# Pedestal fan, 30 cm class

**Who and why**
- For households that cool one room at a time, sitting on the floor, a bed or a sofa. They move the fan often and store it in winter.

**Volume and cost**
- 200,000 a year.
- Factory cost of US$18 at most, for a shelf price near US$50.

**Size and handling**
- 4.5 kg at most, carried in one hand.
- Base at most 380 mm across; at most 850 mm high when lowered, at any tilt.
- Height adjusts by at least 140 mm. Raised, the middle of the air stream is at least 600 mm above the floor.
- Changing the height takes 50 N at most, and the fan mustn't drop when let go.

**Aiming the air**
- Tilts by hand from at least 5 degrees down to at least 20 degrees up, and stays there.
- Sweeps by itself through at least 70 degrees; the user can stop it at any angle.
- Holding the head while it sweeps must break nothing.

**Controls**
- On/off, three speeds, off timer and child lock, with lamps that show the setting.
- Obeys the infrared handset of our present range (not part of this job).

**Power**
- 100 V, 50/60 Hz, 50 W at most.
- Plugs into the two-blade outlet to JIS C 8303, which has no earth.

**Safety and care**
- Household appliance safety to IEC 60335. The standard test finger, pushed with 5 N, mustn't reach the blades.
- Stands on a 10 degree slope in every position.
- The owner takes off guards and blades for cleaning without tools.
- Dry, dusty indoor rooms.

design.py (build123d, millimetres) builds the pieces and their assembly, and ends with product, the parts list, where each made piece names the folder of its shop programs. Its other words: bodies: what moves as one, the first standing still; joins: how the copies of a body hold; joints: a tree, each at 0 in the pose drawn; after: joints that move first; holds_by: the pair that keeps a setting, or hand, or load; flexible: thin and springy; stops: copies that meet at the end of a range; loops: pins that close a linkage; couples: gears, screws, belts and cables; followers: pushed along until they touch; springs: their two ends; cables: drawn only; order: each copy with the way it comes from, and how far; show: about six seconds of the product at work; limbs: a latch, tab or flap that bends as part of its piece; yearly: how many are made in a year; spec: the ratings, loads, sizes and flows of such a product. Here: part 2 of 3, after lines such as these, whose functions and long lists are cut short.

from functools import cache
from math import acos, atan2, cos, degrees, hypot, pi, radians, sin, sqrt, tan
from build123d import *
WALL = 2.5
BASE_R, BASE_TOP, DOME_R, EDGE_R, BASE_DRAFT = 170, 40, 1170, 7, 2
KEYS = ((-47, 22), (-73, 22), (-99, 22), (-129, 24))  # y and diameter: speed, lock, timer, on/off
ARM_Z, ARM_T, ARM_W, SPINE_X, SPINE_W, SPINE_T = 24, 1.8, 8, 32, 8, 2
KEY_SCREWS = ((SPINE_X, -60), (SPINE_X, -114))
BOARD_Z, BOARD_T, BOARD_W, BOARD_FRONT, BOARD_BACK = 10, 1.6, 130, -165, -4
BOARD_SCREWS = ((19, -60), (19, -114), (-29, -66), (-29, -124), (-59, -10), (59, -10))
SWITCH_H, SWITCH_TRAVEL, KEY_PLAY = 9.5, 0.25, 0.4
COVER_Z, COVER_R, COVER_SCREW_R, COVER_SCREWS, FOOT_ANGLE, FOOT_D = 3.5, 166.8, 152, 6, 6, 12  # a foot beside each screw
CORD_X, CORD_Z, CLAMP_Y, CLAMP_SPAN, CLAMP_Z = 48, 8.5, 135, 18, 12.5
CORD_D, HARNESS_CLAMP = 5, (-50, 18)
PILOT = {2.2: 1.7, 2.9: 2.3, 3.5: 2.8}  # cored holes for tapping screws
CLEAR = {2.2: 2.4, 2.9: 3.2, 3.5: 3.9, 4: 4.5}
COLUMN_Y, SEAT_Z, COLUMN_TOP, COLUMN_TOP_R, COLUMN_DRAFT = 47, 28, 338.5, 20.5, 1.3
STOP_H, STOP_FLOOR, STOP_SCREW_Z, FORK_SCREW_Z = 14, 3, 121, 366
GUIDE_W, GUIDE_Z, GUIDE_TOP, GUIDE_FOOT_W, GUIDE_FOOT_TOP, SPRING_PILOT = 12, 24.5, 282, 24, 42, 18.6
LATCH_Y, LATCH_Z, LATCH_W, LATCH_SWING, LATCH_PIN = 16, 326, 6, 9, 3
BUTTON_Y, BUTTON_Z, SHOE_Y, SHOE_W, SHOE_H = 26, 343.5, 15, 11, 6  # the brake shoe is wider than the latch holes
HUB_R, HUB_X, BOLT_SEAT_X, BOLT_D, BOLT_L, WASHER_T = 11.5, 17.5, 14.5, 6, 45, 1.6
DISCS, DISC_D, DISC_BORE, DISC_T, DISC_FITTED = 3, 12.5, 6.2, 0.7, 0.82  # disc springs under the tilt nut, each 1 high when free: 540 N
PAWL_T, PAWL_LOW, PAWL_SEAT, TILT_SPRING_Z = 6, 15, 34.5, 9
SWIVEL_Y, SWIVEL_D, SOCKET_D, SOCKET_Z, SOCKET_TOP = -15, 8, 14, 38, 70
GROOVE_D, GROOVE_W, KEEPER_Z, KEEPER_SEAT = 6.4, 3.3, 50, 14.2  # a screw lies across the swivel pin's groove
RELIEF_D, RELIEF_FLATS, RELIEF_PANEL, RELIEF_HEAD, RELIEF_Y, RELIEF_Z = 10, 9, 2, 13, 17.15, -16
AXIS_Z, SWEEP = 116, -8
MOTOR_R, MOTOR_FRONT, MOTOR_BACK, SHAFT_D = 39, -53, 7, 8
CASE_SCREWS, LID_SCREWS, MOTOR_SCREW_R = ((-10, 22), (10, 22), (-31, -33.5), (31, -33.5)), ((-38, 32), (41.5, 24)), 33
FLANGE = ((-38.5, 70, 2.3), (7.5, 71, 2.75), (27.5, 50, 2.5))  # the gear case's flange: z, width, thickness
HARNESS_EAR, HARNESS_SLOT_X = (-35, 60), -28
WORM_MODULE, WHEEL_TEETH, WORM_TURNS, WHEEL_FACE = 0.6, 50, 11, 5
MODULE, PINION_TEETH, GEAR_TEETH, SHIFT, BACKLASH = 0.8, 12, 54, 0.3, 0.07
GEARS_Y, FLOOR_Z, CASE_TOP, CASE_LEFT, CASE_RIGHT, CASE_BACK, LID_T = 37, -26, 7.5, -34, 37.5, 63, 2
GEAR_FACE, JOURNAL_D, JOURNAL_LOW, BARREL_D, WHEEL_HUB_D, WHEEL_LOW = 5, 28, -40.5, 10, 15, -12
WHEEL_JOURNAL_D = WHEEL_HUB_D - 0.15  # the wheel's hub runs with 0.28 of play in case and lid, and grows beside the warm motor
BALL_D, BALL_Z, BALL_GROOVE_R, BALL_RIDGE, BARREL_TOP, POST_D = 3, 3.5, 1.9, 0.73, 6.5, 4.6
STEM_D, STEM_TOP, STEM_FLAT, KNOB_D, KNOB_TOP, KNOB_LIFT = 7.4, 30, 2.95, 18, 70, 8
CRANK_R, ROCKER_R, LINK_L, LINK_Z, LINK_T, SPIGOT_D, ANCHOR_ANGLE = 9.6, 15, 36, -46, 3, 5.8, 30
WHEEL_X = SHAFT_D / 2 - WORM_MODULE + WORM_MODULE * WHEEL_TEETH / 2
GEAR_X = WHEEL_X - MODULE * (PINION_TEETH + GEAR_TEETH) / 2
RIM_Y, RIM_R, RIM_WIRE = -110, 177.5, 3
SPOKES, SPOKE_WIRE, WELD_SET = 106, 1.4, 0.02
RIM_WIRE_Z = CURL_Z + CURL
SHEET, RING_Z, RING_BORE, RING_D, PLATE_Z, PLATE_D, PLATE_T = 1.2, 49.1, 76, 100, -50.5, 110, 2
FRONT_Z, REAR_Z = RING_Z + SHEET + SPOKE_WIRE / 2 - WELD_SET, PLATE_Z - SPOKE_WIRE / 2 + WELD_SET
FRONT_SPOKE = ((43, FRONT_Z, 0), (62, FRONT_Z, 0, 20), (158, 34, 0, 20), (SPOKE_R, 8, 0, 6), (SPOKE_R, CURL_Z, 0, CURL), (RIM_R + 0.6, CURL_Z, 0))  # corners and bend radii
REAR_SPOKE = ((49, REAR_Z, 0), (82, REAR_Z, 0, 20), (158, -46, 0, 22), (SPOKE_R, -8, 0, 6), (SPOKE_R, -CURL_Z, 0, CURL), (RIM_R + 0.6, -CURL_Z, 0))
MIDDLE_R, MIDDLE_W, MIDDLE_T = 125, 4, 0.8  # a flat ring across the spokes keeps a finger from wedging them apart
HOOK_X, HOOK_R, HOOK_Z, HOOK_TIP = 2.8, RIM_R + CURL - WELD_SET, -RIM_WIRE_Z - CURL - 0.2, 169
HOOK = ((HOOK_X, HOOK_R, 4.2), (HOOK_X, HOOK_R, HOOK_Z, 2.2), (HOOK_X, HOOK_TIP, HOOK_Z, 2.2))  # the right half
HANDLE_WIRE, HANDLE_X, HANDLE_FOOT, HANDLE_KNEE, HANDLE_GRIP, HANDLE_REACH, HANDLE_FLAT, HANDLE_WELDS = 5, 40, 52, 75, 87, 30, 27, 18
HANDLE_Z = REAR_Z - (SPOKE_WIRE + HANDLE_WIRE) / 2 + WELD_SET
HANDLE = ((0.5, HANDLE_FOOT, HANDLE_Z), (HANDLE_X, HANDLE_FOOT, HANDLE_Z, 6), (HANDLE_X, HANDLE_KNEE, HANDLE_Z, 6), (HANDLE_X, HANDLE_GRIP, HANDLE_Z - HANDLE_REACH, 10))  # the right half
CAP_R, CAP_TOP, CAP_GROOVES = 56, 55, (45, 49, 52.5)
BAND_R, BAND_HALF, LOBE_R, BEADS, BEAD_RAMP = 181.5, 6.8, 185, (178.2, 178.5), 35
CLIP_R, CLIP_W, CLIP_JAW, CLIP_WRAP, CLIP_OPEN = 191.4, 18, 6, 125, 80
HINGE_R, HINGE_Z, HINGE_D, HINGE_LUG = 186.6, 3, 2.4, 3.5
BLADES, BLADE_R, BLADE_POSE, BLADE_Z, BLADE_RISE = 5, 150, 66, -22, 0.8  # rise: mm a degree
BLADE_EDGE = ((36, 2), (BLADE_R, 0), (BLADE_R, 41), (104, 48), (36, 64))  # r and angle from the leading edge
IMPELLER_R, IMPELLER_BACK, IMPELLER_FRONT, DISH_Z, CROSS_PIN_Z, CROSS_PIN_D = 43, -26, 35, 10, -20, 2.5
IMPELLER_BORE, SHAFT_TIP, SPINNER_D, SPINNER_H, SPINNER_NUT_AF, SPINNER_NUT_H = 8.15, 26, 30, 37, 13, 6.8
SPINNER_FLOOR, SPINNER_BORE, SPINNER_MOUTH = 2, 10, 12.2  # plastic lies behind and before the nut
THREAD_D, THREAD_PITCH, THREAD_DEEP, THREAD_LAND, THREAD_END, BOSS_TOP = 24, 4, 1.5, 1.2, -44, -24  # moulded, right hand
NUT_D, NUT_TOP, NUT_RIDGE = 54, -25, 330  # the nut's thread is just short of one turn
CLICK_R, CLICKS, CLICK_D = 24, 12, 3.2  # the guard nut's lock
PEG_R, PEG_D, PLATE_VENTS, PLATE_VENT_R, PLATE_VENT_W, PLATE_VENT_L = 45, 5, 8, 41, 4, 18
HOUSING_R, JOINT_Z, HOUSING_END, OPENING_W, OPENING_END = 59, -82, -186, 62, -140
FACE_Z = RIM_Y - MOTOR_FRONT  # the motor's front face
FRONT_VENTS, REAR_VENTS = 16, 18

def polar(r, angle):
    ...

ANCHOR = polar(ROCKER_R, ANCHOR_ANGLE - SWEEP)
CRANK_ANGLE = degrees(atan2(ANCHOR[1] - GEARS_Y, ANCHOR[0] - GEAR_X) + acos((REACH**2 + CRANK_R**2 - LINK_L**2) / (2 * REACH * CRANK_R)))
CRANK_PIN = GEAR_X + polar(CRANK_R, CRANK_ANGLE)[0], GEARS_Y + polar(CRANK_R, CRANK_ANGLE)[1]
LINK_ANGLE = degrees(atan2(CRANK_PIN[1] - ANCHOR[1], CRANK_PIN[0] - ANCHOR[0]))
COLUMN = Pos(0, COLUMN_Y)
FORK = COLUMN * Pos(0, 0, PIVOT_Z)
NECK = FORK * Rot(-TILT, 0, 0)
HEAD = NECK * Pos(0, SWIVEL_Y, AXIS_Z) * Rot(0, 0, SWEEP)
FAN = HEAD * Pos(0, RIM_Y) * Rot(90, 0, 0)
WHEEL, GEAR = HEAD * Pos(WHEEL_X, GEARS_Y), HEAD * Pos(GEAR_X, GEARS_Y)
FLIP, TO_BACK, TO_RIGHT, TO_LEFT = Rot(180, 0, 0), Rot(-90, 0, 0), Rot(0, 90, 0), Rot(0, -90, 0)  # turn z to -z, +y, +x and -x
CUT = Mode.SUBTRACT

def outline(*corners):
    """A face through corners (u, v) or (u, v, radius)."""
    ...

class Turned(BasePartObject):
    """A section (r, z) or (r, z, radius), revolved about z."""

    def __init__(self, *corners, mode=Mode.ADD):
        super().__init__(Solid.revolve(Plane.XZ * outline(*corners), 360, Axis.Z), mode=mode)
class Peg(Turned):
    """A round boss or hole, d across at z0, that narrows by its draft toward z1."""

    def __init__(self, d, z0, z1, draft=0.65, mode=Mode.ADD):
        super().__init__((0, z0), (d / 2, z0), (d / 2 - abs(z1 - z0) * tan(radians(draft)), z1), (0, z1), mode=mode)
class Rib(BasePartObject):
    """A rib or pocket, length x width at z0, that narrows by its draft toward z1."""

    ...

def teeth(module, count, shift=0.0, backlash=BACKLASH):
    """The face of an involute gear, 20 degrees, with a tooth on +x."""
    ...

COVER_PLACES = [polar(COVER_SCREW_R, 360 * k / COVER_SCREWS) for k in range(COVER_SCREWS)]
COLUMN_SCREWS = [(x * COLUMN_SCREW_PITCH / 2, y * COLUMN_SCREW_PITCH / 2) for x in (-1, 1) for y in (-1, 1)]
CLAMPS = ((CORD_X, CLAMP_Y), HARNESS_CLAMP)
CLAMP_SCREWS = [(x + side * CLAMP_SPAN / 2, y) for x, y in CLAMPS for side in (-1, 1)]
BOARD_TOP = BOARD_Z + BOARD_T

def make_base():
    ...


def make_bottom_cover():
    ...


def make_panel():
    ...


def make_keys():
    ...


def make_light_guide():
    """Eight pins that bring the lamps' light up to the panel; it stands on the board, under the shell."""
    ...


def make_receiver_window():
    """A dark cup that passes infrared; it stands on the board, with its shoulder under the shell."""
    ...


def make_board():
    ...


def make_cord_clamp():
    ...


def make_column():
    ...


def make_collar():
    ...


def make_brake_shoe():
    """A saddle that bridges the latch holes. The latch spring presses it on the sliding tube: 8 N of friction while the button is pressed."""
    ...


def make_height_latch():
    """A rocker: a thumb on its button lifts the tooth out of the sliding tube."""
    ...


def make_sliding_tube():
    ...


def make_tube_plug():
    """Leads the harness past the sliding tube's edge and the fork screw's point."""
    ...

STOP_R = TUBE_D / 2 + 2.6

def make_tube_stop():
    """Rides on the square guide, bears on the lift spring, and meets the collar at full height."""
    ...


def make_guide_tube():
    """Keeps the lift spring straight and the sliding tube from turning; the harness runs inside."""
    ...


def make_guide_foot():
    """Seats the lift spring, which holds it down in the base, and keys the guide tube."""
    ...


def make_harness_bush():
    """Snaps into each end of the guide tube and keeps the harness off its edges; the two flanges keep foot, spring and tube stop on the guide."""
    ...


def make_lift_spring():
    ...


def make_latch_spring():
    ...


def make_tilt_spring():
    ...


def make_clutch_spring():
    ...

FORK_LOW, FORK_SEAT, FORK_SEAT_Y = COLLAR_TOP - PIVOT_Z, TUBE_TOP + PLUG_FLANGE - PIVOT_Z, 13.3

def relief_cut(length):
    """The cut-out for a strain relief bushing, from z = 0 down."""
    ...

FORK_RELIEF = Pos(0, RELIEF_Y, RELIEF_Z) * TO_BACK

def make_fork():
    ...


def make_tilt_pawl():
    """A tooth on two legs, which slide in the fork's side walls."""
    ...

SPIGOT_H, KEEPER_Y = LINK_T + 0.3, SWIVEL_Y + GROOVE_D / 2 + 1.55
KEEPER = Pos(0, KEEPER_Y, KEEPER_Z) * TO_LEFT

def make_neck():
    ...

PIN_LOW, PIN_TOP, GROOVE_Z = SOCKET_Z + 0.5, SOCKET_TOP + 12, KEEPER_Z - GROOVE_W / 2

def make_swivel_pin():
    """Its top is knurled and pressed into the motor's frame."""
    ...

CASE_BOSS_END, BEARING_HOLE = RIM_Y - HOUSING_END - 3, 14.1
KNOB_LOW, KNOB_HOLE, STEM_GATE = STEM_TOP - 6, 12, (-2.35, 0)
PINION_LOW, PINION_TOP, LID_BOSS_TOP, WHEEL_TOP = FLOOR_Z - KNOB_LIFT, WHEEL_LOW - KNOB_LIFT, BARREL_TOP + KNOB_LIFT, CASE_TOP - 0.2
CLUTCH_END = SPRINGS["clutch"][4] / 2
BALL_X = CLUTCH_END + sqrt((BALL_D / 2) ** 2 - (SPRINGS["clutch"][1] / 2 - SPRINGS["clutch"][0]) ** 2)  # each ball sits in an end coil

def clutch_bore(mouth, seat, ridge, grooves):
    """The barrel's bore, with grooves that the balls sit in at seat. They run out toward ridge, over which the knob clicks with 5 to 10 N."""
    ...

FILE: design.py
def flange_back(z):
    """The y of the flange's rear face, on which the case screws bear."""
    (z0, _, t0), (z1, _, t1) = FLANGE[:2] if z < CASE_TOP else FLANGE[1:]
    return MOTOR_BACK + t0 + (t1 - t0) * (z - z0) / (z1 - z0)

def case_outline(inset, front):
    return outline((CASE_LEFT + inset, front + inset, 5 - inset), (CASE_RIGHT - inset, front + inset, 5 - inset),
                   (CASE_RIGHT - inset, CASE_BACK - inset, 16 - inset), (CASE_LEFT + inset, CASE_BACK - inset, 20 - inset))


def case_room(inset):
    with BuildPart() as room:
        with BuildSketch(Plane.XY.offset(CASE_TOP)):
            add(case_outline(inset, MOTOR_BACK + 0.8))
        extrude(amount=FLOOR_Z - CASE_TOP + inset - 2, taper=0.7)
    return room.part


def make_gear_case():
    with BuildPart() as ledge:  # the worm wheel's lower bearing, open toward the crank gear
        with Locations((WHEEL_X, GEARS_Y)):
            Peg(WHEEL_HUB_D + 3.6, FLOOR_Z, WHEEL_LOW + 3)
            Peg(WHEEL_HUB_D - 0.08, WHEEL_LOW + 3, WHEEL_LOW - 0.1, mode=CUT)
        with Locations((GEAR_X, GEARS_Y)):
            Peg(MODULE * GEAR_TEETH + 3, WHEEL_LOW + 3, FLOOR_Z, mode=CUT)
    with BuildPart() as case:
        with BuildSketch(Plane.XY.offset(CASE_TOP)):
            add(case_outline(0, MOTOR_BACK + 0.8))
        extrude(amount=FLOOR_Z - WALL - CASE_TOP, taper=0.7)
        for z, wide, thick in FLANGE:
            with BuildSketch(Plane.XY.offset(z)):
                with Locations((0, MOTOR_BACK + thick / 2)):
                    Rectangle(wide, thick)
        loft(ruled=True)
        for x, _ in CASE_SCREWS[2:]:  # gussets beside the lower screws, which take the link's thrust
            for z, thick, reach in ((FLANGE[0][0], 1.6, 2), (FLOOR_Z - 1, 2, 12)):
                with BuildSketch(Plane.XY.offset(z)), Locations((x * 0.78, MOTOR_BACK + 1 + reach / 2)):
                    Rectangle(thick, reach)
            loft()
        for x, y in LID_SCREWS:
            with Locations((x, y)):
                Peg(8, CASE_TOP, CASE_TOP - 9)
            with Locations((x - 3 * x / abs(x), y)):
                Rib(5, 3, CASE_TOP, CASE_TOP - 9)
        with Locations(TO_BACK):
            Peg(7.6, CASE_BACK - 2, CASE_BOSS_END)
        add(case_room(2), mode=CUT)
        add(ledge.part)
        with Locations((WHEEL_X, GEARS_Y)):
            Peg(16.4, FLOOR_Z - WALL, PINION_LOW - WALL)
            Peg(12.7, WHEEL_LOW, PINION_LOW, mode=CUT)
            Peg(POST_D, PINION_LOW, FLOOR_Z + 9)  # the spindle runs on this
        with Locations((GEAR_X, GEARS_Y)):
            Peg(JOURNAL_D + 4.4, FLOOR_Z, JOURNAL_LOW, draft=1)  # the crank gear's bearing reaches down to the link
            Peg(JOURNAL_D + 0.24, FLOOR_Z, JOURNAL_LOW, draft=0.6, mode=CUT)
        with Locations(*LID_SCREWS):
            Peg(PILOT[3.5] + 0.15, CASE_TOP - 9, CASE_TOP, mode=CUT)
        with Locations(TO_BACK):
            Peg(PILOT[3.5], CASE_BOSS_END, CASE_BACK - 4, draft=0, mode=CUT)
            Peg(BEARING_HOLE, MOTOR_BACK, MOTOR_BACK + 4, draft=0, mode=CUT)  # centres on the motor's rear bearing
        with Locations(*[Pos(x, 0, z) * TO_BACK for x, z in CASE_SCREWS]):
            Peg(CLEAR[4], MOTOR_BACK, MOTOR_BACK + 4, draft=0, mode=CUT)
    return case.part


def make_gear_lid():
    with BuildPart() as lid:
        with BuildSketch(Plane.XY.offset(CASE_TOP)):
            add(case_outline(0, MOTOR_BACK + 2.8))
            for x, y in LID_SCREWS:
                with Locations((x - 2 * x / abs(x), y)):
                    SlotOverall(12, 8)
            with Locations(HARNESS_EAR):
                Circle(RELIEF_D / 2 + 4)
            with Locations(*LID_SCREWS):
                Circle(CLEAR[3.5] / 2, mode=CUT)
        extrude(amount=LID_T)
        with Locations((*HARNESS_EAR, CASE_TOP + LID_T)):
            add(relief_cut(LID_T), mode=CUT)
        with BuildSketch(Plane.XY.offset(CASE_TOP)):  # a lip centres it in the case
            add(case_outline(2.05, MOTOR_BACK + 0.8))
            add(case_outline(3.5, MOTOR_BACK + 0.8), mode=CUT)
        extrude(amount=-1.8)
        with Locations((WHEEL_X, GEARS_Y)):  # the worm wheel's upper bearing
            r = WHEEL_HUB_D / 2
            Turned((r - 0.02, CASE_TOP), (r + 1.6, CASE_TOP), (r + 1.5, CASE_TOP - 3), (r + 0.02, CASE_TOP - 3))
        with Locations((WHEEL_X, GEARS_Y)):  # with the knob up the balls sit in this boss, and hold the head where it is
            Peg(WHEEL_HUB_D + 0.8, CASE_TOP, LID_BOSS_TOP)
            add(clutch_bore(LID_BOSS_TOP, BALL_Z + KNOB_LIFT, CASE_TOP, 8), mode=CUT)
        with Locations((GEAR_X - 5, GEARS_Y)):
            Peg(3.8, CASE_TOP, FLOOR_Z + GEAR_FACE + 0.2)  # holds the crank gear down, beside the mark of its gate
    return lid.part


def make_worm_wheel():
    """Its teeth slant right-handed by the worm's lead angle of 5 degrees; the half of each flank that would overhang is cut back straight."""
    pitch, half = WORM_MODULE * WHEEL_TEETH / 2, WHEEL_FACE / 2
    rim, lean = pitch - 2.6, half * WORM_MODULE / (SHAFT_D - 2 * WORM_MODULE)
    with BuildPart() as wheel:
        for side in (-1, 0, 1):
            with BuildSketch(Plane.XY.offset(side * half)):
                add(teeth(WORM_MODULE, WHEEL_TEETH, backlash=BACKLASH + lean * abs(side)), rotation=degrees(side * lean / 2 / pitch))
        loft(ruled=True)
        for side in (-1, 1):
            Turned((0, side * 1.2), (rim - 0.1, side * 1.2), (rim, side * half), (0, side * half), mode=CUT)
        Peg(WHEEL_JOURNAL_D, 0, WHEEL_TOP)
        Peg(WHEEL_JOURNAL_D, 0, WHEEL_LOW)
        add(clutch_bore(WHEEL_LOW, BALL_Z, WHEEL_TOP, 4), mode=CUT)
    return wheel.part


def make_pinion_spindle():
    """Its pinion is long enough to stay in mesh when the knob is up."""
    with BuildPart() as spindle:
        with BuildSketch(Plane.XY.offset(PINION_TOP)):
            add(teeth(MODULE, PINION_TEETH, SHIFT))
        extrude(amount=PINION_LOW - PINION_TOP, taper=0.55)
        Peg(BARREL_D, PINION_TOP, BARREL_TOP)
        Peg(STEM_D, BARREL_TOP, STEM_TOP)
        with Locations((STEM_FLAT + 1, 0)):
            Rib(2, STEM_D, STEM_TOP, KNOB_LOW - 0.5, mode=CUT)
        Peg(POST_D + 0.2, PINION_LOW, BALL_Z - 3, mode=CUT)
        Peg(PILOT[2.9] + 0.1, STEM_TOP, BARREL_TOP + 2, mode=CUT)
        with Locations(Pos(0, 0, BALL_Z) * TO_RIGHT):
            Cylinder(BALL_D / 2 + 0.1, BARREL_D + 2, mode=CUT)
    return spindle.part


def make_sweep_knob():
    r, seat = KNOB_D / 2, STEM_TOP + 2
    with BuildPart() as socket:  # fits the stem and its flat
        Peg(STEM_D - 0.15, KNOB_LOW, STEM_TOP)
        with Locations((STEM_FLAT + 1.1, 0)):
            Rib(2, STEM_D, STEM_TOP, KNOB_LOW, mode=CUT)
    with BuildPart() as knob:
        Turned((0, KNOB_TOP), (r - 0.3, KNOB_TOP, 2), (r, KNOB_TOP - 9), (r - 1.8, KNOB_TOP - 9), (r - 2, KNOB_TOP - 2), (0, KNOB_TOP - 2))
        Peg(KNOB_HOLE - 1, KNOB_TOP - 2, KNOB_LOW)
        add(socket.part, mode=CUT)
        with Locations(STEM_GATE):
            Peg(2.2, STEM_TOP, STEM_TOP + 0.3, mode=CUT)  # clears the mark of the stem's gate
        Peg(7.2, KNOB_TOP, seat, mode=CUT)  # for its screw
        Peg(CLEAR[2.9], STEM_TOP, seat, draft=0, mode=CUT)
    return knob.part


def make_crank_gear():
    top, shoulder = FLOOR_Z + GEAR_FACE, LINK_Z + LINK_T + 0.15
    journal, rim = JOURNAL_D / 2, MODULE * GEAR_TEETH / 2 - 3.4
    with BuildPart() as gear:
        with BuildSketch(Plane.XY.offset(FLOOR_Z)):
            add(teeth(MODULE, GEAR_TEETH, -SHIFT), rotation=180 / GEAR_TEETH - CRANK_ANGLE)
        extrude(amount=GEAR_FACE)
        Peg(2 * rim, FLOOR_Z, top - 2, mode=CUT)
        Turned((journal - 2.1, top - 2), (journal + 0.05, top - 2), (journal - 0.15, shoulder + 0.8), (journal - 1.9, shoulder + 0.8))  # also braces the crank
        with Locations((CRANK_R, 0)):
            Peg(7.6, top - 2, shoulder)
            Peg(SPIGOT_D, shoulder, shoulder - SPIGOT_H)
            Peg(PILOT[2.9], shoulder - SPIGOT_H, shoulder + 8, draft=0, mode=CUT)
            Peg(4, top, shoulder + 10, mode=CUT)
    return gear.part


def make_link():
    with BuildPart() as link:
        with BuildSketch():
            with Locations((LINK_L / 2, 0)):
                Rectangle(LINK_L, 5)
            with Locations((0, 0), (LINK_L, 0)):
                Circle(SPIGOT_D / 2 + 2)
                Circle(SPIGOT_D / 2 + 0.12, mode=CUT)
        extrude(amount=LINK_T)
    return link.part


# ---------------------------------------------------------------- Motor covers
MOTOR_SCREWS = [polar(MOTOR_SCREW_R, 45 + 90 * k) for k in range(4)]
KNOB_AT = (WHEEL_X, 0, RIM_Y - GEARS_Y)


def thread_sweep(corners, z, angle=360):
    """A section (r, height) swept along the guard nut's thread, from +x at z."""
    turn = Edge.make_helix(THREAD_PITCH, THREAD_PITCH * angle / 360, THREAD_D / 2)
    return Pos(0, 0, z) * Solid.sweep(Plane.XZ * outline(*corners), turn, is_frenet=True)


def thread_section(root, outside, lower=0, upper=0):
    """The groove of the thread, 60 degrees, between two radii; lower and upper take stock off its flanks."""
    inner, outer = [THREAD_LAND / 2 + (r - THREAD_D / 2 + THREAD_DEEP) * tan(radians(30)) for r in (root, outside)]
    return (root, lower - inner), (outside, lower - outer), (outside, outer - upper), (root, inner - upper)

def make_front_cover():
    face, r = FACE_Z + WALL, HOUSING_R
    with BuildPart() as cover:
        Turned((0, face), (r - 1, face, 4), (r, JOINT_Z), (r - 1.5, JOINT_Z), (r - 1.6, JOINT_Z - 2.5), (r - 2.6, JOINT_Z - 2.5), (r - 3.4, FACE_Z, 1.5), (0, FACE_Z))
        for ring in (NUT_D / 2 - 2, PEG_R):  # seats for the guard plate
            Turned((ring - 1, face), (ring + 1, face), (ring + 0.9, PLATE_Z), (ring - 0.9, PLATE_Z))
        with PolarLocations(PEG_R, 2):
            Peg(PEG_D - 0.2, face, PLATE_Z + 2)
        Peg(THREAD_D + 0.2, face, PLATE_Z + 2)
        Peg(THREAD_D, face, BOSS_TOP, draft=0)
        chamfer(cover.edges().group_by(Axis.Z)[-1], 1.2)
        for z in range(THREAD_END, BOSS_TOP + 1, THREAD_PITCH):
            add(thread_sweep(thread_section(THREAD_D / 2 - THREAD_DEEP, THREAD_D / 2 + 0.1), z), mode=CUT)
        Peg(18.6, FACE_Z, PLATE_Z + 2, mode=CUT)
        Peg(16.4, FACE_Z, BOSS_TOP, mode=CUT)
        with Locations(*MOTOR_SCREWS):
            Peg(CLEAR[4], FACE_Z, face, draft=0, mode=CUT)
        with PolarLocations(51, FRONT_VENTS, 180 / FRONT_VENTS):
            Rib(4.5, 13, FACE_Z - 1, face + 1, radius=1.5, mode=CUT)
        with PolarLocations(PLATE_VENT_R - 0.5, PLATE_VENTS, 180 / PLATE_VENTS):  # behind the guard plate's slots
            Rib(PLATE_VENT_W, PLATE_VENT_L - 2, FACE_Z - 1, face + 1, radius=1.5, mode=CUT)
    return cover.part


def housing(inset):
    """The rear cover's outer form, shrunk by inset."""
    with BuildPart() as body:
        Turned((0, JOINT_Z), (HOUSING_R - inset, JOINT_Z), (HOUSING_R - 3 - inset, HOUSING_END + inset, 22 - inset), (0, HOUSING_END + inset))
    return body.part


def neck_opening():
    """Where neck and link pass through the rear cover; the harness has a slot that reaches behind them."""
    with BuildPart() as opening:
        with Locations((0, -HOUSING_R)):
            Rib(OPENING_W, 34, JOINT_Z, OPENING_END, draft=2)
        with Locations((HARNESS_SLOT_X, -HOUSING_R)):
            Rib(11, 40, JOINT_Z, RIM_Y - HARNESS_EAR[1] - 3)
    return opening.part


def make_rear_cover():
    with BuildPart() as cover:
        add(housing(0))
        add(housing(WALL), mode=CUT)
        Peg(2 * HOUSING_R - 2.7, JOINT_Z, JOINT_Z - 2.8, draft=2, mode=CUT)
        add(neck_opening(), mode=CUT)
        with PolarLocations(24, REAR_VENTS):
            Rib(20, 4, HOUSING_END - 1, HOUSING_END + 4, radius=1.5, mode=CUT)
        Peg(9, HOUSING_END + WALL, RIM_Y - CASE_BOSS_END)
        Peg(CLEAR[3.5], HOUSING_END, HOUSING_END + 5, draft=0, mode=CUT)
        with Locations(Pos(KNOB_AT) * TO_BACK):  # for the sweep knob
            Peg(KNOB_HOLE, HOUSING_R, 40, draft=0, mode=CUT)
    return cover.part


NUT_RIDGE_Z = THREAD_END + 2 * THREAD_PITCH


def make_guard_nut():
    seat, waist = PLATE_Z + PLATE_T, NUT_RIDGE_Z + THREAD_PITCH / 2
    with BuildPart() as nut:
        Peg(NUT_D, seat, seat + WALL)
        Peg(THREAD_D + 6, seat, NUT_TOP)
        with PolarLocations((NUT_D + THREAD_D) / 4 + 0.5, 6):
            Rib((NUT_D - THREAD_D) / 2 - 2, 2.4, seat + 1, NUT_TOP - 2, radius=1)
        with PolarLocations(CLICK_R, 2, 360 / CLICKS):  # pips that click into the guard plate's holes
            Peg(CLICK_D - 0.3, seat, seat - 0.35, draft=65)
        Turned((0, seat), (THREAD_D / 2 + 0.35, seat), (THREAD_D / 2 + 0.2, waist), (THREAD_D / 2 + 0.35, NUT_TOP), (0, NUT_TOP), mode=CUT)
        add(thread_sweep(thread_section(THREAD_D / 2 - THREAD_DEEP + 0.2, THREAD_D / 2 + 0.5, lower=0.3), NUT_RIDGE_Z, NUT_RIDGE))
    return nut.part


# ---------------------------------------------------------------- Impeller
def blade_section(angle, root, tip):
    """A radial section at angle; root and tip are (below, above) the blade's middle surface."""
    z = BLADE_Z + BLADE_RISE * angle
    corners = ((30, z + root[0]), (BLADE_R + 40, z + tip[0]), (BLADE_R + 40, z + tip[1]), (30, z + root[1]))
    return Wire.make_polygon([(*polar(r, angle), height) for r, height in corners])


BLADE_ANGLES = range(-2, 67, 4)


@cache
def under_blade():
    """What lies behind one blade, as far as its middle surface."""
    with BuildPart() as ramp:
        add(Solid.make_loft([blade_section(a, (-90, 0), (-90, 0)) for a in BLADE_ANGLES]))
        Peg(2 * IMPELLER_R - 0.2, IMPELLER_FRONT, -120, draft=0.8, mode=CUT)
    return ramp.part


def hub(inset):
    with BuildPart() as body:
        Turned((0, IMPELLER_BACK), (IMPELLER_R + 0.8 - inset, IMPELLER_BACK), (IMPELLER_R - inset, IMPELLER_FRONT - inset, 5.5 - inset),
               (28 + inset, IMPELLER_FRONT - inset, 4.5 - inset), (20 + inset, DISH_Z - inset, 1 + inset), (0, DISH_Z - inset))
    return body.part


def make_impeller():
    lead, tip, trail, belly, root = [polar(*p) for p in BLADE_EDGE]
    with BuildPart() as blade:
        with BuildSketch(Plane.XY.offset(IMPELLER_BACK - 5)) as plan:
            with BuildLine():
                Line(lead, tip)
                RadiusArc(tip, trail, -BLADE_R)
                ThreePointArc(trail, belly, root)
                RadiusArc(root, lead, BLADE_EDGE[0][0])
            make_face()
            fillet(plan.vertices().sort_by_distance((*tip, 0))[0], 8)
            fillet(plan.vertices().sort_by_distance((*trail, 0))[0], 16)
        extrude(amount=70)
        add(Solid.make_loft([blade_section(a, (-1.6, 1.6), (-0.7, 0.7)) for a in BLADE_ANGLES]), mode=Mode.INTERSECT)
    with BuildPart() as ribs:
        with PolarLocations(24, BLADES, 36):
            Rib(36, 2, IMPELLER_FRONT, DISH_Z - 16)
        add(hub(1), mode=Mode.INTERSECT)
    with BuildPart() as impeller:
        add(hub(0))
        with PolarLocations(0, BLADES):
            add(under_blade(), mode=CUT)
            add(blade.part)
        add(hub(3.2), mode=CUT)
        add(ribs.part)
        Peg(15, DISH_Z - 1, CROSS_PIN_Z - 2)
        Peg(IMPELLER_BORE, DISH_Z, CROSS_PIN_Z - 2, draft=0, mode=CUT)  # 8 mm motor shaft
        Rib(20, CROSS_PIN_D + 0.6, CROSS_PIN_Z - 3, CROSS_PIN_Z + CROSS_PIN_D / 2, mode=CUT)  # takes the cross pin
    return impeller.part


SPINNER_DEEP = SPINNER_H - WALL


def spinner_bore():
    """Room for the shaft on both sides of the nut."""
    with BuildPart() as bore:
        Peg(SPINNER_BORE, 0, SPINNER_FLOOR + 1)
        Peg(SPINNER_MOUTH, SPINNER_H, SPINNER_FLOOR + 1)
    return bore.part


def make_spinner():
    """A grip moulded round a left-hand nut; its hub bears on the impeller, and its skirt stands clear of the dish, for the fingers."""
    r = SPINNER_D / 2
    with BuildPart() as spinner:
        Turned((0, SPINNER_H), (r - 2, SPINNER_H, 4), (r - 0.5, 2), (r - 2.5, 2), (r - 4, SPINNER_DEEP, 1.5), (0, SPINNER_DEEP))
        with PolarLocations(r - 1.6, 10):
            Peg(3.2, 2, SPINNER_H - 4, draft=1)
        Peg(19.4, SPINNER_DEEP, 0, draft=1)
        add(spinner_bore(), mode=CUT)
        with Locations((0, 0, SPINNER_FLOOR)):
            add(make_spinner_nut(), mode=CUT)
    return spinner.part


# ---------------------------------------------------------------- Guards
def bent_wire(corners, d):
    """Wire through corners (x, y, z) or (x, y, z, bend radius)."""
    with BuildPart() as wire:
        with BuildLine() as path:
            FilletPolyline(*[c[:3] for c in corners], radius=[c[3] for c in corners[1:-1]])
        with BuildSketch(Plane(corners[0], z_dir=Vector(corners[1][:3]) - Vector(corners[0]))):
            Circle(d / 2)
        sweep(path=path.wire())
    return wire.part


def both_halves(corners):
    return (*corners, *[(-x, *rest) for x, *rest in corners[::-1]])


def make_front_spoke():
    return bent_wire(FRONT_SPOKE, SPOKE_WIRE)


def make_rear_spoke():
    return bent_wire(REAR_SPOKE, SPOKE_WIRE)


def make_top_hook():
    """Welded on the front rim; it lies over the rear rim and reaches down behind it, between two spokes."""
    return bent_wire(both_halves(HOOK), SPOKE_WIRE)


def make_handle():
    """A loop whose two ends are pressed flat and welded on the upper rear spokes where these are welded on the guard plate, so that the plate takes the fan's weight."""
    wide, thick, start = 1.96 * HANDLE_WIRE, 0.4 * HANDLE_WIRE, HANDLE[0][0]
    neck = start + HANDLE_FLAT + 1.2 * HANDLE_WIRE
    with BuildPart() as foot:
        for x in (start, start + HANDLE_FLAT):
            with BuildSketch(Plane.YZ.offset(x)), Locations((HANDLE_FOOT, HANDLE_Z + (HANDLE_WIRE - thick) / 2)):
                Rectangle(wide, thick)
        with BuildSketch(Plane.YZ.offset(neck)), Locations((HANDLE_FOOT, HANDLE_Z)):
            Circle(HANDLE_WIRE / 2)
        loft(ruled=True)
    with BuildPart() as handle:
        add(bent_wire(both_halves(((neck, HANDLE_FOOT, HANDLE_Z), *HANDLE[1:])), HANDLE_WIRE))
        add([foot.part, foot.part.mirror(Plane.YZ)])
    return handle.part


def make_rim_wire():
    with BuildPart() as rim:
        Torus(RIM_R, RIM_WIRE / 2)  # a hoop, butt welded
    return rim.part


def middle_ring(spoke, side):
    """A hoop of flat wire, butt welded and coned to lie on the outside of the spokes' long straights."""
    (r0, z0), (r1, z1) = spoke[1][:2], spoke[2][:2]
    along = Vector(r1 - r0, z1 - z0).normalized()
    out = Vector(-along.Y, along.X) * side
    middle = Vector(MIDDLE_R, z0 + (MIDDLE_R - r0) * (z1 - z0) / (r1 - r0))
    low, half = SPOKE_WIRE / 2 - WELD_SET, MIDDLE_W / 2
    corners = [middle + along * a + out * b for a, b in ((-half, low), (half, low), (half, low + MIDDLE_T), (-half, low + MIDDLE_T))]
    with BuildPart() as ring:
        Turned(*[(p.X, p.Y) for p in corners])
    return ring.part


def make_front_middle_ring():
    return middle_ring(FRONT_SPOKE, 1)


def make_rear_middle_ring():
    return middle_ring(REAR_SPOKE, -1)


def make_centre_ring():
    with BuildPart() as ring:
        with BuildSketch():
            Circle(RING_D / 2)
            Circle(RING_BORE / 2, mode=CUT)
        extrude(amount=SHEET)
    return ring.part


PLATE_HOLES = [((0, 0), THREAD_D + 0.6), *[(polar(PEG_R, a), PEG_D + 0.1) for a in (0, 180)], *[(polar(CLICK_R, k * 360 / CLICKS), CLICK_D) for k in range(CLICKS)]]
PLATE_SLOTS = [Rot(0, 0, (k + 0.5) * 360 / PLATE_VENTS) * Pos(PLATE_VENT_R, 0) * Rot(0, 0, 90) for k in range(PLATE_VENTS)]


def make_guard_plate():
    with BuildPart() as plate:
        with BuildSketch():
            Circle(PLATE_D / 2)
            for place, d in PLATE_HOLES:
                with Locations(place):
                    Circle(d / 2, mode=CUT)
            with Locations(*PLATE_SLOTS):
                SlotOverall(PLATE_VENT_L, PLATE_VENT_W, mode=CUT)
        extrude(amount=PLATE_T)
    return plate.part


CAP_SEAT = FRONT_Z + SPOKE_WIRE / 2


def make_centre_cap():
    bore = RING_BORE / 2
    with BuildPart() as cap:
        Turned((0, CAP_TOP), (CAP_R - 0.1, CAP_TOP, 1.5), (CAP_R, CAP_SEAT + 0.25), (FRONT_SPOKE[0][0], CAP_SEAT), (bore - 1, CAP_SEAT - 0.1), (bore - 1, CAP_TOP - 2.2), (0, CAP_TOP - 2.2))
        for r in CAP_GROOVES:
            Turned((r - 0.5, CAP_TOP), (r - 0.2, CAP_TOP - 0.4), (r + 0.2, CAP_TOP - 0.4), (r + 0.5, CAP_TOP), mode=CUT)
        Turned((bore - 1.4, CAP_TOP - 2), (bore - 0.1, CAP_TOP - 2), (bore - 0.1, RING_Z), (bore + 0.6, RING_Z), (bore + 0.6, RING_Z - 1.5),
               (bore - 0.5, RING_Z - 4), (bore - 1.25, RING_Z - 4))  # its bead snaps behind the centre ring
    return cap.part


LIP_Z, JAW_Z = RIM_WIRE_Z + RIM_WIRE / 2, -RIM_WIRE_Z - RIM_WIRE / 2
LOBE_POCKETS = [(side * 13, -(BAND_R + LOBE_R) / 2 + 1.2) for side in (-1, 1)]


def band_notches():
    """Room in the rim band for the top hook and for the clip's jaw."""
    with BuildPart() as notches:
        with Locations((0, HOOK_R - 0.5)):
            Rib(2 * HOOK_X + SPOKE_WIRE + 1, SPOKE_WIRE + 1.5, -BAND_HALF, LIP_Z)
        with Locations((0, -BAND_R)):
            Rib(CLIP_JAW + 0.7, 12, -BAND_HALF, JAW_Z + 0.8)
    return notches.part


def make_rim_band():
    wire, ramp = RIM_R + RIM_WIRE / 2 + 0.15, radians(BEAD_RAMP)
    beads = []
    for z, bead in zip((-RIM_WIRE_Z, RIM_WIRE_Z), BEADS):  # a bead snaps behind each rim wire; ramps on both sides let it strip off the core
        crest = z - (RIM_WIRE / 2 - (bead - RIM_R) * cos(ramp)) / sin(ramp)
        beads += [(wire - 0.04, crest - 1.9), (bead, crest - 0.3), (bead, crest), (wire, crest + (wire - bead) / tan(ramp))]
    with BuildPart() as lugs:  # the clip's pins snap into them from the front
        with Locations((0, -HINGE_R)), GridLocations(CLIP_JAW + HINGE_LUG + 0.8, 0, 2, 1):
            Rib(HINGE_LUG, 5.4, -BAND_HALF, BAND_HALF - 1)
        with BuildSketch(Plane.YZ), Locations((-HINGE_R, HINGE_Z)):
            Circle(HINGE_D / 2 + 0.05)
            Trapezoid(HINGE_D + 0.4, 3.2, 80, rotation=180, align=(Align.CENTER, Align.MAX))
        extrude(amount=CLIP_W, both=True, mode=CUT)
    with BuildPart() as band:
        with BuildSketch(Plane.XY.offset(-BAND_HALF)):  # the lobe that the clip hangs on
            add(outline((-36, -RIM_R + 2), (-15, -LOBE_R, 15), (15, -LOBE_R, 15), (36, -RIM_R + 2)))
        extrude(amount=2 * BAND_HALF - 1, taper=1)
        add(lugs.part)
        with Locations(*LOBE_POCKETS):
            Rib(12, 2, -BAND_HALF, BAND_HALF - 4, mode=CUT)
        with Locations((0, BAND_R - 0.6)):
            Rib(12, 2.6, -BAND_HALF, LIP_Z + 0.6, radius=1)  # covers the top hook
        Peg(2 * wire + 1.8, -BAND_HALF, BAND_HALF, draft=0, mode=CUT)
        Turned((RIM_R - 0.7, LIP_Z), (RIM_R - 0.8, LIP_Z + 0.9), (RIM_R - 0.7, BAND_HALF), (BAND_R - 0.2, BAND_HALF, 3), (BAND_R, -BAND_HALF), (wire + 0.3, -BAND_HALF),
               *beads, (wire - 0.05, LIP_Z))
        add(band_notches(), mode=CUT)
        with Locations((0, RIM_R - 1.5)):
            Rib(8, 5, LIP_Z + 0.9, BAND_HALF, radius=1.5)  # marks the top
            Peg(1.6, BAND_HALF, BAND_HALF - 0.5, draft=10, mode=CUT)
    return band.part


def make_guard_clip():
    """Hinged under the band's lobe: its jaw swings up behind the rear rim wire and snaps round it."""
    wire, web = RIM_WIRE / 2 + 0.06, HINGE_R - LOBE_R - 0.1
    tip = Vector(-RIM_R, -RIM_WIRE_Z) + polar(wire, CLIP_WRAP - 90)
    nose, back = 4.2 - RIM_R, JAW_Z - 3
    with BuildPart() as clip:
        with BuildSketch(Plane.YZ):
            add(outline((web - HINGE_R, HINGE_Z), (web - HINGE_R, -RIM_WIRE_Z - wire), (-RIM_R, -RIM_WIRE_Z - wire), (-RIM_R, -RIM_WIRE_Z), (tip.X, tip.Y), (tip.X + 1.9, tip.Y + 0.9),
                        (nose, tip.Y), (nose, back, 2.5), (1 - CLIP_R, back), (1 - CLIP_R, JAW_Z), (-HINGE_R - web, JAW_Z), (-HINGE_R - web, HINGE_Z)))
            with Locations((-HINGE_R, HINGE_Z)):
                Circle(web)
            with Locations((-RIM_R, -RIM_WIRE_Z)):
                Circle(wire, mode=CUT)
        extrude(amount=CLIP_JAW / 2, both=True)
        with Locations(Pos(0, -HINGE_R, HINGE_Z) * TO_RIGHT):
            Cylinder(HINGE_D / 2, CLIP_JAW + 2 * HINGE_LUG + 1)
        with Locations(*[Pos(0, 1 - CLIP_R, -6) * side for side in (TO_RIGHT, TO_LEFT)]):  # finger tab
            Rib(10.5, 2, 0, CLIP_W / 2, radius=0.8)
    return clip.part


# ---------------------------------------------------------------- Bought parts
EAR_T, WAVE_T, LINK_WASHER_T = 2.5, 0.5, 0.8


def make_motor():
    """Capacitor-run fan motor, drawn in the head's frame."""
    with BuildPart() as motor:
        with Locations(TO_BACK):
            Turned((4.05, MOTOR_FRONT - 7), (9, MOTOR_FRONT - 7), (9, MOTOR_FRONT), (MOTOR_R, MOTOR_FRONT, 2), (MOTOR_R, -34), (MOTOR_R - 2, -34), (MOTOR_R - 2, -14),
                   (MOTOR_R, -14), (MOTOR_R, MOTOR_BACK, 2), (7, MOTOR_BACK), (7, MOTOR_BACK + 2.5), (4.05, MOTOR_BACK + 2.5))
        for x, z in CASE_SCREWS[2:]:  # the rear shield's ears
            with Locations(Pos(0, MOTOR_BACK) * Rot(0, -degrees(atan2(z, x)), 0) * Pos(hypot(x, z) - 5, 0) * TO_BACK):
                Rib(20, 10, 0, -9, draft=0, radius=4.9)
        Peg(SOCKET_D - 0.2, -MOTOR_R + 3, SOCKET_TOP - AXIS_Z, draft=0)
        Peg(SWIVEL_D - 0.04, SOCKET_TOP - AXIS_Z, PIN_TOP - AXIS_Z, draft=0, mode=CUT)
        with Locations(*[Pos(x, MOTOR_FRONT, z) * TO_BACK for x, z in MOTOR_SCREWS]):
            Peg(4, 0, 9, draft=0, mode=CUT)
        with Locations(*[Pos(x, MOTOR_BACK, z) * TO_BACK for x, z in CASE_SCREWS]):
            Peg(4, 0, -9, draft=0, mode=CUT)
    return motor.part


def make_motor_shaft():
    """The motor's 8 mm shaft: M8 left hand in front, a cross hole, and a single-start worm behind."""
    lead, r, depth = pi * WORM_MODULE, SHAFT_D / 2, 2.25 * WORM_MODULE
    worm = RIM_Y - GEARS_Y
    half = [lead / 4 + 0.04 + (x - r + WORM_MODULE) * tan(radians(20)) for x in (r - depth, r + 0.1)]
    gap = Plane.XZ * outline((r - depth, -half[0]), (r + 0.1, -half[1]), (r + 0.1, half[1]), (r - depth, half[0]))
    turn = Solid.sweep(gap, Edge.make_helix(lead, lead, r), is_frenet=True)
    with BuildPart() as shaft:
        with Locations(Rot(0, 0, 100)):
            Peg(SHAFT_D, worm - 8, SHAFT_TIP, draft=0)
        for k in range(WORM_TURNS):
            add(turn.moved(Pos(0, 0, worm + (k - WORM_TURNS // 2) * lead)), mode=CUT)
        for z in (FACE_Z + 7.3, RIM_Y - MOTOR_BACK - 3.8):  # thrust washers
            Peg(11, z, z + 1, draft=0)
        with Locations(Pos(0, 0, CROSS_PIN_Z) * Rot(0, 0, BLADE_POSE) * TO_RIGHT):
            Cylinder(CROSS_PIN_D / 2, SHAFT_D + 2, mode=CUT)
    return shaft.part


def make_capacitor():
    """Film capacitor with an ear; the origin is the ear's hole."""
    with BuildPart() as capacitor:
        with Locations((24.5, 0)):
            Rib(37, 23, 0, 13, draft=0, radius=1)
        with Locations((1.5, 0)):
            Rib(13, 12, 0, EAR_T, draft=0, radius=4)
        Peg(4.3, 0, EAR_T, draft=0, mode=CUT)
    return capacitor.part


def make_switch_body():
    with BuildPart() as body:
        Rib(6, 6, 0, 3.5, draft=0)
        with GridLocations(7.4, 4.5, 2, 2):
            Rib(1.6, 0.7, 0, 0.3, draft=0)
        Peg(3.7, 2.45, 3.5, draft=0, mode=CUT)
    return body.part


def make_switch_button():
    with BuildPart() as button:
        Peg(3.5, 2.7, SWITCH_H, draft=0)
    return button.part


def make_plug_body():
    with BuildPart() as body:
        Rib(23, 14, 0, 20, draft=7, radius=4.2)
        Rib(12, 7.6, 20, 35, draft=5, radius=3)
    return body.part


def make_plug_blades():
    with BuildPart() as blades:  # NEMA 1-15 / JIS C 8303
        with GridLocations(12.7, 0, 2, 1):
            Rib(1.52, 6.35, 0, -16.7, draft=0)
    return blades.part


def make_tapping_screw(d, length):
    with BuildPart() as screw:
        Turned((0, 0.83 * d), (0.64 * d, 0.83 * d), (0.95 * d, 0.48 * d), (0.95 * d, 0), (d / 2, 0), (d / 2, 0.8 * d - length), (0.1 * d, -length), (0, -length))
    return screw.part

def make_pan_screw():
    with BuildPart() as screw:  # ISO 7045 M4 x 8
        Turned((0, 3.1), (2.45, 3.1), (4, 1.4), (4, 0), (2, 0), (2, -7.5), (1.55, -8), (0, -8))
    return screw.part


def make_bolt():
    with BuildPart() as bolt:  # ISO 4017 M6 x 45
        with BuildSketch():
            RegularPolygon(5, 6, major_radius=False)
        extrude(amount=4)
        Peg(BOLT_D, 0, -BOLT_L, draft=0)
    return bolt.part


def make_nut():
    with BuildPart() as nut:  # ISO 7040 M6, with a nylon insert
        with BuildSketch():
            RegularPolygon(5, 6, major_radius=False)
        extrude(amount=5.2)
        Peg(9.4, 5.2, 7, draft=21)
        Peg(BOLT_D, 0, 7, draft=0, mode=CUT)
    return nut.part

def make_washer(bore, outside, thick):
    with BuildPart() as washer:
        Turned((bore / 2, 0), (outside / 2, 0), (outside / 2, thick), (bore / 2, thick))
    return washer.part


def make_disc_spring():
    cone = DISC_FITTED - DISC_T
    with BuildPart() as disc:  # DIN 2093 A 12.5, as fitted
        Turned((DISC_D / 2, 0), (DISC_D / 2, DISC_T), (DISC_BORE / 2, DISC_FITTED), (DISC_BORE / 2, cone))
    return disc.part


def make_spinner_nut():
    with BuildPart() as nut:  # ISO 4032 M8, left hand
        with BuildSketch():
            RegularPolygon(SPINNER_NUT_AF / 2, 6, major_radius=False)
            Circle(SHAFT_D / 2, mode=CUT)
        extrude(amount=SPINNER_NUT_H)
    return nut.part


def make_grooved_pin():
    with BuildPart() as pin:  # ISO 8745 3 x 24; the ridges that bite into the column are left out
        Cylinder(LATCH_PIN / 2, 24)
    return pin.part


def make_spring_pin():
    with BuildPart() as pin:  # ISO 8752 2.5 x 16, as fitted
        Cylinder(CROSS_PIN_D / 2, 16)
        Cylinder(CROSS_PIN_D / 2 - 0.5, 16, mode=CUT)
        with Locations((0, -CROSS_PIN_D / 2)):
            Box(0.3, CROSS_PIN_D, 16, mode=CUT)
    return pin.part


def make_strain_relief():
    """Nylon bushing for a 10 x 9 cut-out, drawn closed; its head seats on z = 0."""
    shank, barb = RELIEF_D / 2 - 0.1, -RELIEF_PANEL - 0.1
    with BuildPart() as bushing:
        Turned((0, 0), (shank, 0), (shank, barb), (shank + 0.6, barb), (shank - 0.8, -8.4), (0, -8.4))
        Box(2 * RELIEF_D, RELIEF_FLATS - 0.2, 20, mode=Mode.INTERSECT)
        with BuildSketch():
            Circle(RELIEF_HEAD / 2)
            Rectangle(RELIEF_HEAD, RELIEF_FLATS + 2.4, mode=Mode.INTERSECT)
        extrude(amount=5.6)
        Cylinder(CORD_D / 2, 20, mode=CUT)
    return bushing.part


def make_ball():
    with BuildPart() as ball:
        Sphere(BALL_D / 2)
    return ball.part


def make_foot():
    with BuildPart() as foot:
        Peg(FOOT_D, 0, -COVER_Z, draft=0)
    return foot.part


SPOKE_PLACES = [FAN * Rot(0, 0, 90 + (k + 0.5) * 360 / SPOKES) * Rot(90, 0, 0) for k in range(SPOKES)]
LINK_AT = HEAD * Pos(*ANCHOR, LINK_Z) * Rot(0, 0, LINK_ANGLE)
LINK_ENDS = (HEAD * Pos(*ANCHOR, LINK_Z + LINK_T + 0.15), HEAD * Pos(*CRANK_PIN, LINK_Z - 0.15) * FLIP)
CAPACITOR_AT = HEAD * Pos(*LID_SCREWS[0], CASE_TOP + LID_T)
RELIEFS = (FORK * FORK_RELIEF, HEAD * Pos(*HARNESS_EAR, CASE_TOP + LID_T))
BOLT_SIDE, NUT_SIDE = NECK * TO_RIGHT * FLIP * Pos(0, 0, BOLT_SEAT_X), NECK * TO_RIGHT * Pos(0, 0, BOLT_SEAT_X)
DISC_SEATS = [NUT_SIDE * Pos(0, 0, WASHER_T + (k + k % 2) * DISC_FITTED) * Rot(180 * (k % 2), 0, 0) for k in range(DISCS)]  # stacked alternately
CASE_SEATS = [HEAD * Pos(x, flange_back(z) + 0.03, z) * TO_BACK for x, z in CASE_SCREWS]
MOTOR_SEATS = [FAN * Pos(*p, FACE_Z + WALL) for p in MOTOR_SCREWS]
PLUG_AT = Pos(-20, BASE_R + 14, 7) * TO_RIGHT * Rot(0, 0, 90)

if __name__ == "__main__":
    front_spoke, rear_spoke, rim_wire = make_front_spoke(), make_rear_spoke(), make_rim_wire()
    small_screw, large_screw, pan_screw = make_tapping_screw(2.9, 9.5), make_tapping_screw(3.5, 13), make_pan_screw()
    assembly = Compound(children=[
        Location() * make_base(),  # Base-1
        Location() * make_bottom_cover(),  # Bottom cover-1
        Location() * make_panel(),  # Panel-1
        Location() * make_keys(),  # Keys-1
        Location() * make_light_guide(),  # Light guide-1
        Location() * make_receiver_window(),  # Receiver window-1
        Pos(0, 0, BOARD_Z) * make_board(),  # Control board-1
        *[Pos(0, y, BOARD_TOP) * make_switch_body() for y, _ in KEYS],  # Switch body
        *[Pos(0, y, BOARD_TOP) * make_switch_button() for y, _ in KEYS],  # Switch button
        *[Pos(*p, BOARD_Z) * FLIP * small_screw for p in BOARD_SCREWS],  # Board screw
        *[Pos(*p, ARM_Z) * FLIP * make_tapping_screw(2.2, 6.5) for p in KEY_SCREWS],  # Key screw
        *[Pos(*p, CLAMP_Z) * make_cord_clamp() for p in CLAMPS],  # Cord clamp
        *[Pos(*p, CLAMP_Z) * FLIP * small_screw for p in CLAMP_SCREWS],  # Clamp screw
        *[Pos(*p, COVER_Z) * FLIP * large_screw for p in COVER_PLACES],  # Cover screw
        *[Rot(0, 0, FOOT_ANGLE) * Pos(*p, COVER_Z) * make_foot() for p in COVER_PLACES],  # Foot
        PLUG_AT * make_plug_body(),  # Plug body-1
        PLUG_AT * make_plug_blades(),  # Plug blades-1
        COLUMN * make_column(),  # Column-1
        *[COLUMN * Pos(*p, SEAT_Z - WALL) * FLIP * make_tapping_screw(3.5, 16) for p in COLUMN_SCREWS],  # Column screw
        COLUMN * make_guide_tube(),  # Guide tube-1
        COLUMN * make_guide_foot(),  # Guide foot-1
        *[COLUMN * place * make_harness_bush() for place in (Pos(0, 0, GUIDE_Z), Pos(0, 0, GUIDE_TOP) * FLIP)],  # Harness bush
        COLUMN * Pos(0, 0, SEAT_Z) * make_lift_spring(),  # Lift spring-1
        COLUMN * make_collar(),  # Collar-1
        COLUMN * make_height_latch(),  # Height latch-1
        COLUMN * Pos(0, 0, BUTTON_Z) * TO_BACK * make_brake_shoe(),  # Brake shoe-1
        COLUMN * Pos(0, SHOE_Y, BUTTON_Z) * TO_BACK * make_latch_spring(),  # Latch spring-1
        COLUMN * Pos(0, LATCH_Y, LATCH_Z) * TO_RIGHT * make_grooved_pin(),  # Latch pin-1
        COLUMN * make_sliding_tube(),  # Sliding tube-1
        COLUMN * make_tube_plug(),  # Tube plug-1
        COLUMN * make_tube_stop(),  # Tube stop-1
        COLUMN * Pos(0, STOP_R - 0.4, STOP_SCREW_Z) * TO_BACK * make_tapping_screw(2.9, 6.5),  # Stop screw-1
        FORK * make_fork(),  # Fork-1
        COLUMN * Pos(0, FORK_SEAT_Y, FORK_SCREW_Z) * TO_BACK * make_tapping_screw(3.5, 6.5),  # Fork screw-1
        FORK * Pos(0, 0, TILT_SPRING_Z) * make_tilt_spring(),  # Tilt spring-1
        FORK * make_tilt_pawl(),  # Tilt pawl-1
        NECK * make_neck(),  # Neck-1
        *[place * make_strain_relief() for place in RELIEFS],  # Strain relief
        *[side * make_washer(6.4, 18, WASHER_T) for side in (BOLT_SIDE, NUT_SIDE)],  # Tilt washer
        BOLT_SIDE * Pos(0, 0, WASHER_T) * make_bolt(),  # Tilt bolt-1
        *[seat * make_disc_spring() for seat in DISC_SEATS],  # Disc spring
        NUT_SIDE * Pos(0, 0, WASHER_T + DISCS * DISC_FITTED) * make_nut(),  # Tilt nut-1
        NECK * Pos(0, SWIVEL_Y) * make_swivel_pin(),  # Swivel pin-1
        NECK * KEEPER * Pos(0, 0, KEEPER_SEAT) * make_tapping_screw(2.9, 19),  # Swivel screw-1
        HEAD * make_motor(),  # Motor-1
        FAN * make_motor_shaft(),  # Motor shaft-1
        FAN * Pos(0, 0, CROSS_PIN_Z) * Rot(0, 0, BLADE_POSE) * TO_RIGHT * make_spring_pin(),  # Cross pin-1
        HEAD * make_gear_case(),  # Gear case-1
        *[seat * make_washer(4.3, 9, WAVE_T) for seat in CASE_SEATS],  # Case washer
        *[seat * Pos(0, 0, WAVE_T) * pan_screw for seat in CASE_SEATS],  # Case screw
        HEAD * make_gear_lid(),  # Gear lid-1
        CAPACITOR_AT * make_capacitor(),  # Capacitor-1
        CAPACITOR_AT * Pos(0, 0, EAR_T) * large_screw,  # Capacitor screw-1
        HEAD * Pos(*LID_SCREWS[1], CASE_TOP + LID_T) * make_tapping_screw(3.5, 9.5),  # Lid screw-1
        WHEEL * make_worm_wheel(),  # Worm wheel-1
        WHEEL * make_pinion_spindle(),  # Pinion spindle-1
        WHEEL * Pos(-CLUTCH_END, 0, BALL_Z) * TO_RIGHT * make_clutch_spring(),  # Clutch spring-1
        *[WHEEL * Pos(x, 0, BALL_Z) * make_ball() for x in (-BALL_X, BALL_X)],  # Clutch ball
        WHEEL * make_sweep_knob(),  # Sweep knob-1
        WHEEL * Pos(0, 0, STEM_TOP + 2) * small_screw,  # Knob screw-1
        GEAR * Rot(0, 0, CRANK_ANGLE) * make_crank_gear(),  # Crank gear-1
        LINK_AT * make_link(),  # Link-1
        *[place * make_washer(3.2, 9, LINK_WASHER_T) for place in LINK_ENDS],  # Link washer
        *[place * Pos(0, 0, LINK_WASHER_T) * small_screw for place in LINK_ENDS],  # Link screw
        FAN * make_front_cover(),  # Front cover-1
        *[seat * make_washer(4.3, 9, WAVE_T) for seat in MOTOR_SEATS],  # Motor washer
        *[seat * Pos(0, 0, WAVE_T) * pan_screw for seat in MOTOR_SEATS],  # Motor screw
        FAN * make_rear_cover(),  # Rear cover-1
        FAN * Pos(0, 0, HOUSING_END) * FLIP * large_screw,  # Rear screw-1
        FAN * Pos(0, 0, PLATE_Z) * make_guard_plate(),  # Guard plate-1
        *[place * rear_spoke for place in SPOKE_PLACES],  # Rear spoke
        FAN * Pos(0, 0, -RIM_WIRE_Z) * rim_wire,  # Rim wire-1
        FAN * make_rear_middle_ring(),  # Rear middle ring-1
        FAN * make_handle(),  # Handle-1
        FAN * make_guard_nut(),  # Guard nut-1
        FAN * Rot(0, 0, BLADE_POSE) * make_impeller(),  # Impeller-1
        FAN * Pos(0, 0, DISH_Z) * make_spinner(),  # Spinner-1
        FAN * Pos(0, 0, DISH_Z + SPINNER_FLOOR) * make_spinner_nut(),  # Spinner nut-1
        FAN * Pos(0, 0, RING_Z) * make_centre_ring(),  # Centre ring-1
        *[place * front_spoke for place in SPOKE_PLACES],  # Front spoke
        FAN * Pos(0, 0, RIM_WIRE_Z) * rim_wire,  # Rim wire-2
        FAN * make_front_middle_ring(),  # Front middle ring-1
        FAN * make_top_hook(),  # Top hook-1
        FAN * make_centre_cap(),  # Centre cap-1
        FAN * make_rim_band(),  # Rim band-1
        FAN * make_guard_clip(),  # Guard clip-1
    ])


# ---------------------------------------------------------------- The product
def at(frame, x=0, y=0, z=0):
    return [round(v, 3) for v in (frame * Pos(x, y, z)).position]


def way(frame, x, y, z):
    return [round(v, 6) for v in (frame * Pos(x, y, z)).position - frame.position]


def many(name, count):
    return [f"{name}-{k + 1}" for k in range(count)]


def made(name, material, finish="white plastic", **more):
    return {name: {"folder": name.lower().replace(" ", "_"), "material": material, "finish": finish, **more}}


def left_thread(male, z0, z1):
    """M8, left hand, so that running tightens the spinner."""
    return {"male": male, "d": SHAFT_D, "pitch": 1.25, "left": True, "from": [0, 0, z0], "to": [0, 0, z1]}


def put(copies, side=None, travel=40, **more):
    return {"put": [copies] if isinstance(copies, str) else copies, **({"from": side, "travel": travel} if side else {}), **more}


UP, DOWN, AHEAD, BEHIND, RIGHT, LEFT = [0, 0, 1], [0, 0, -1], [0, -1, 0], [0, 1, 0], [1, 0, 0], [-1, 0, 0]
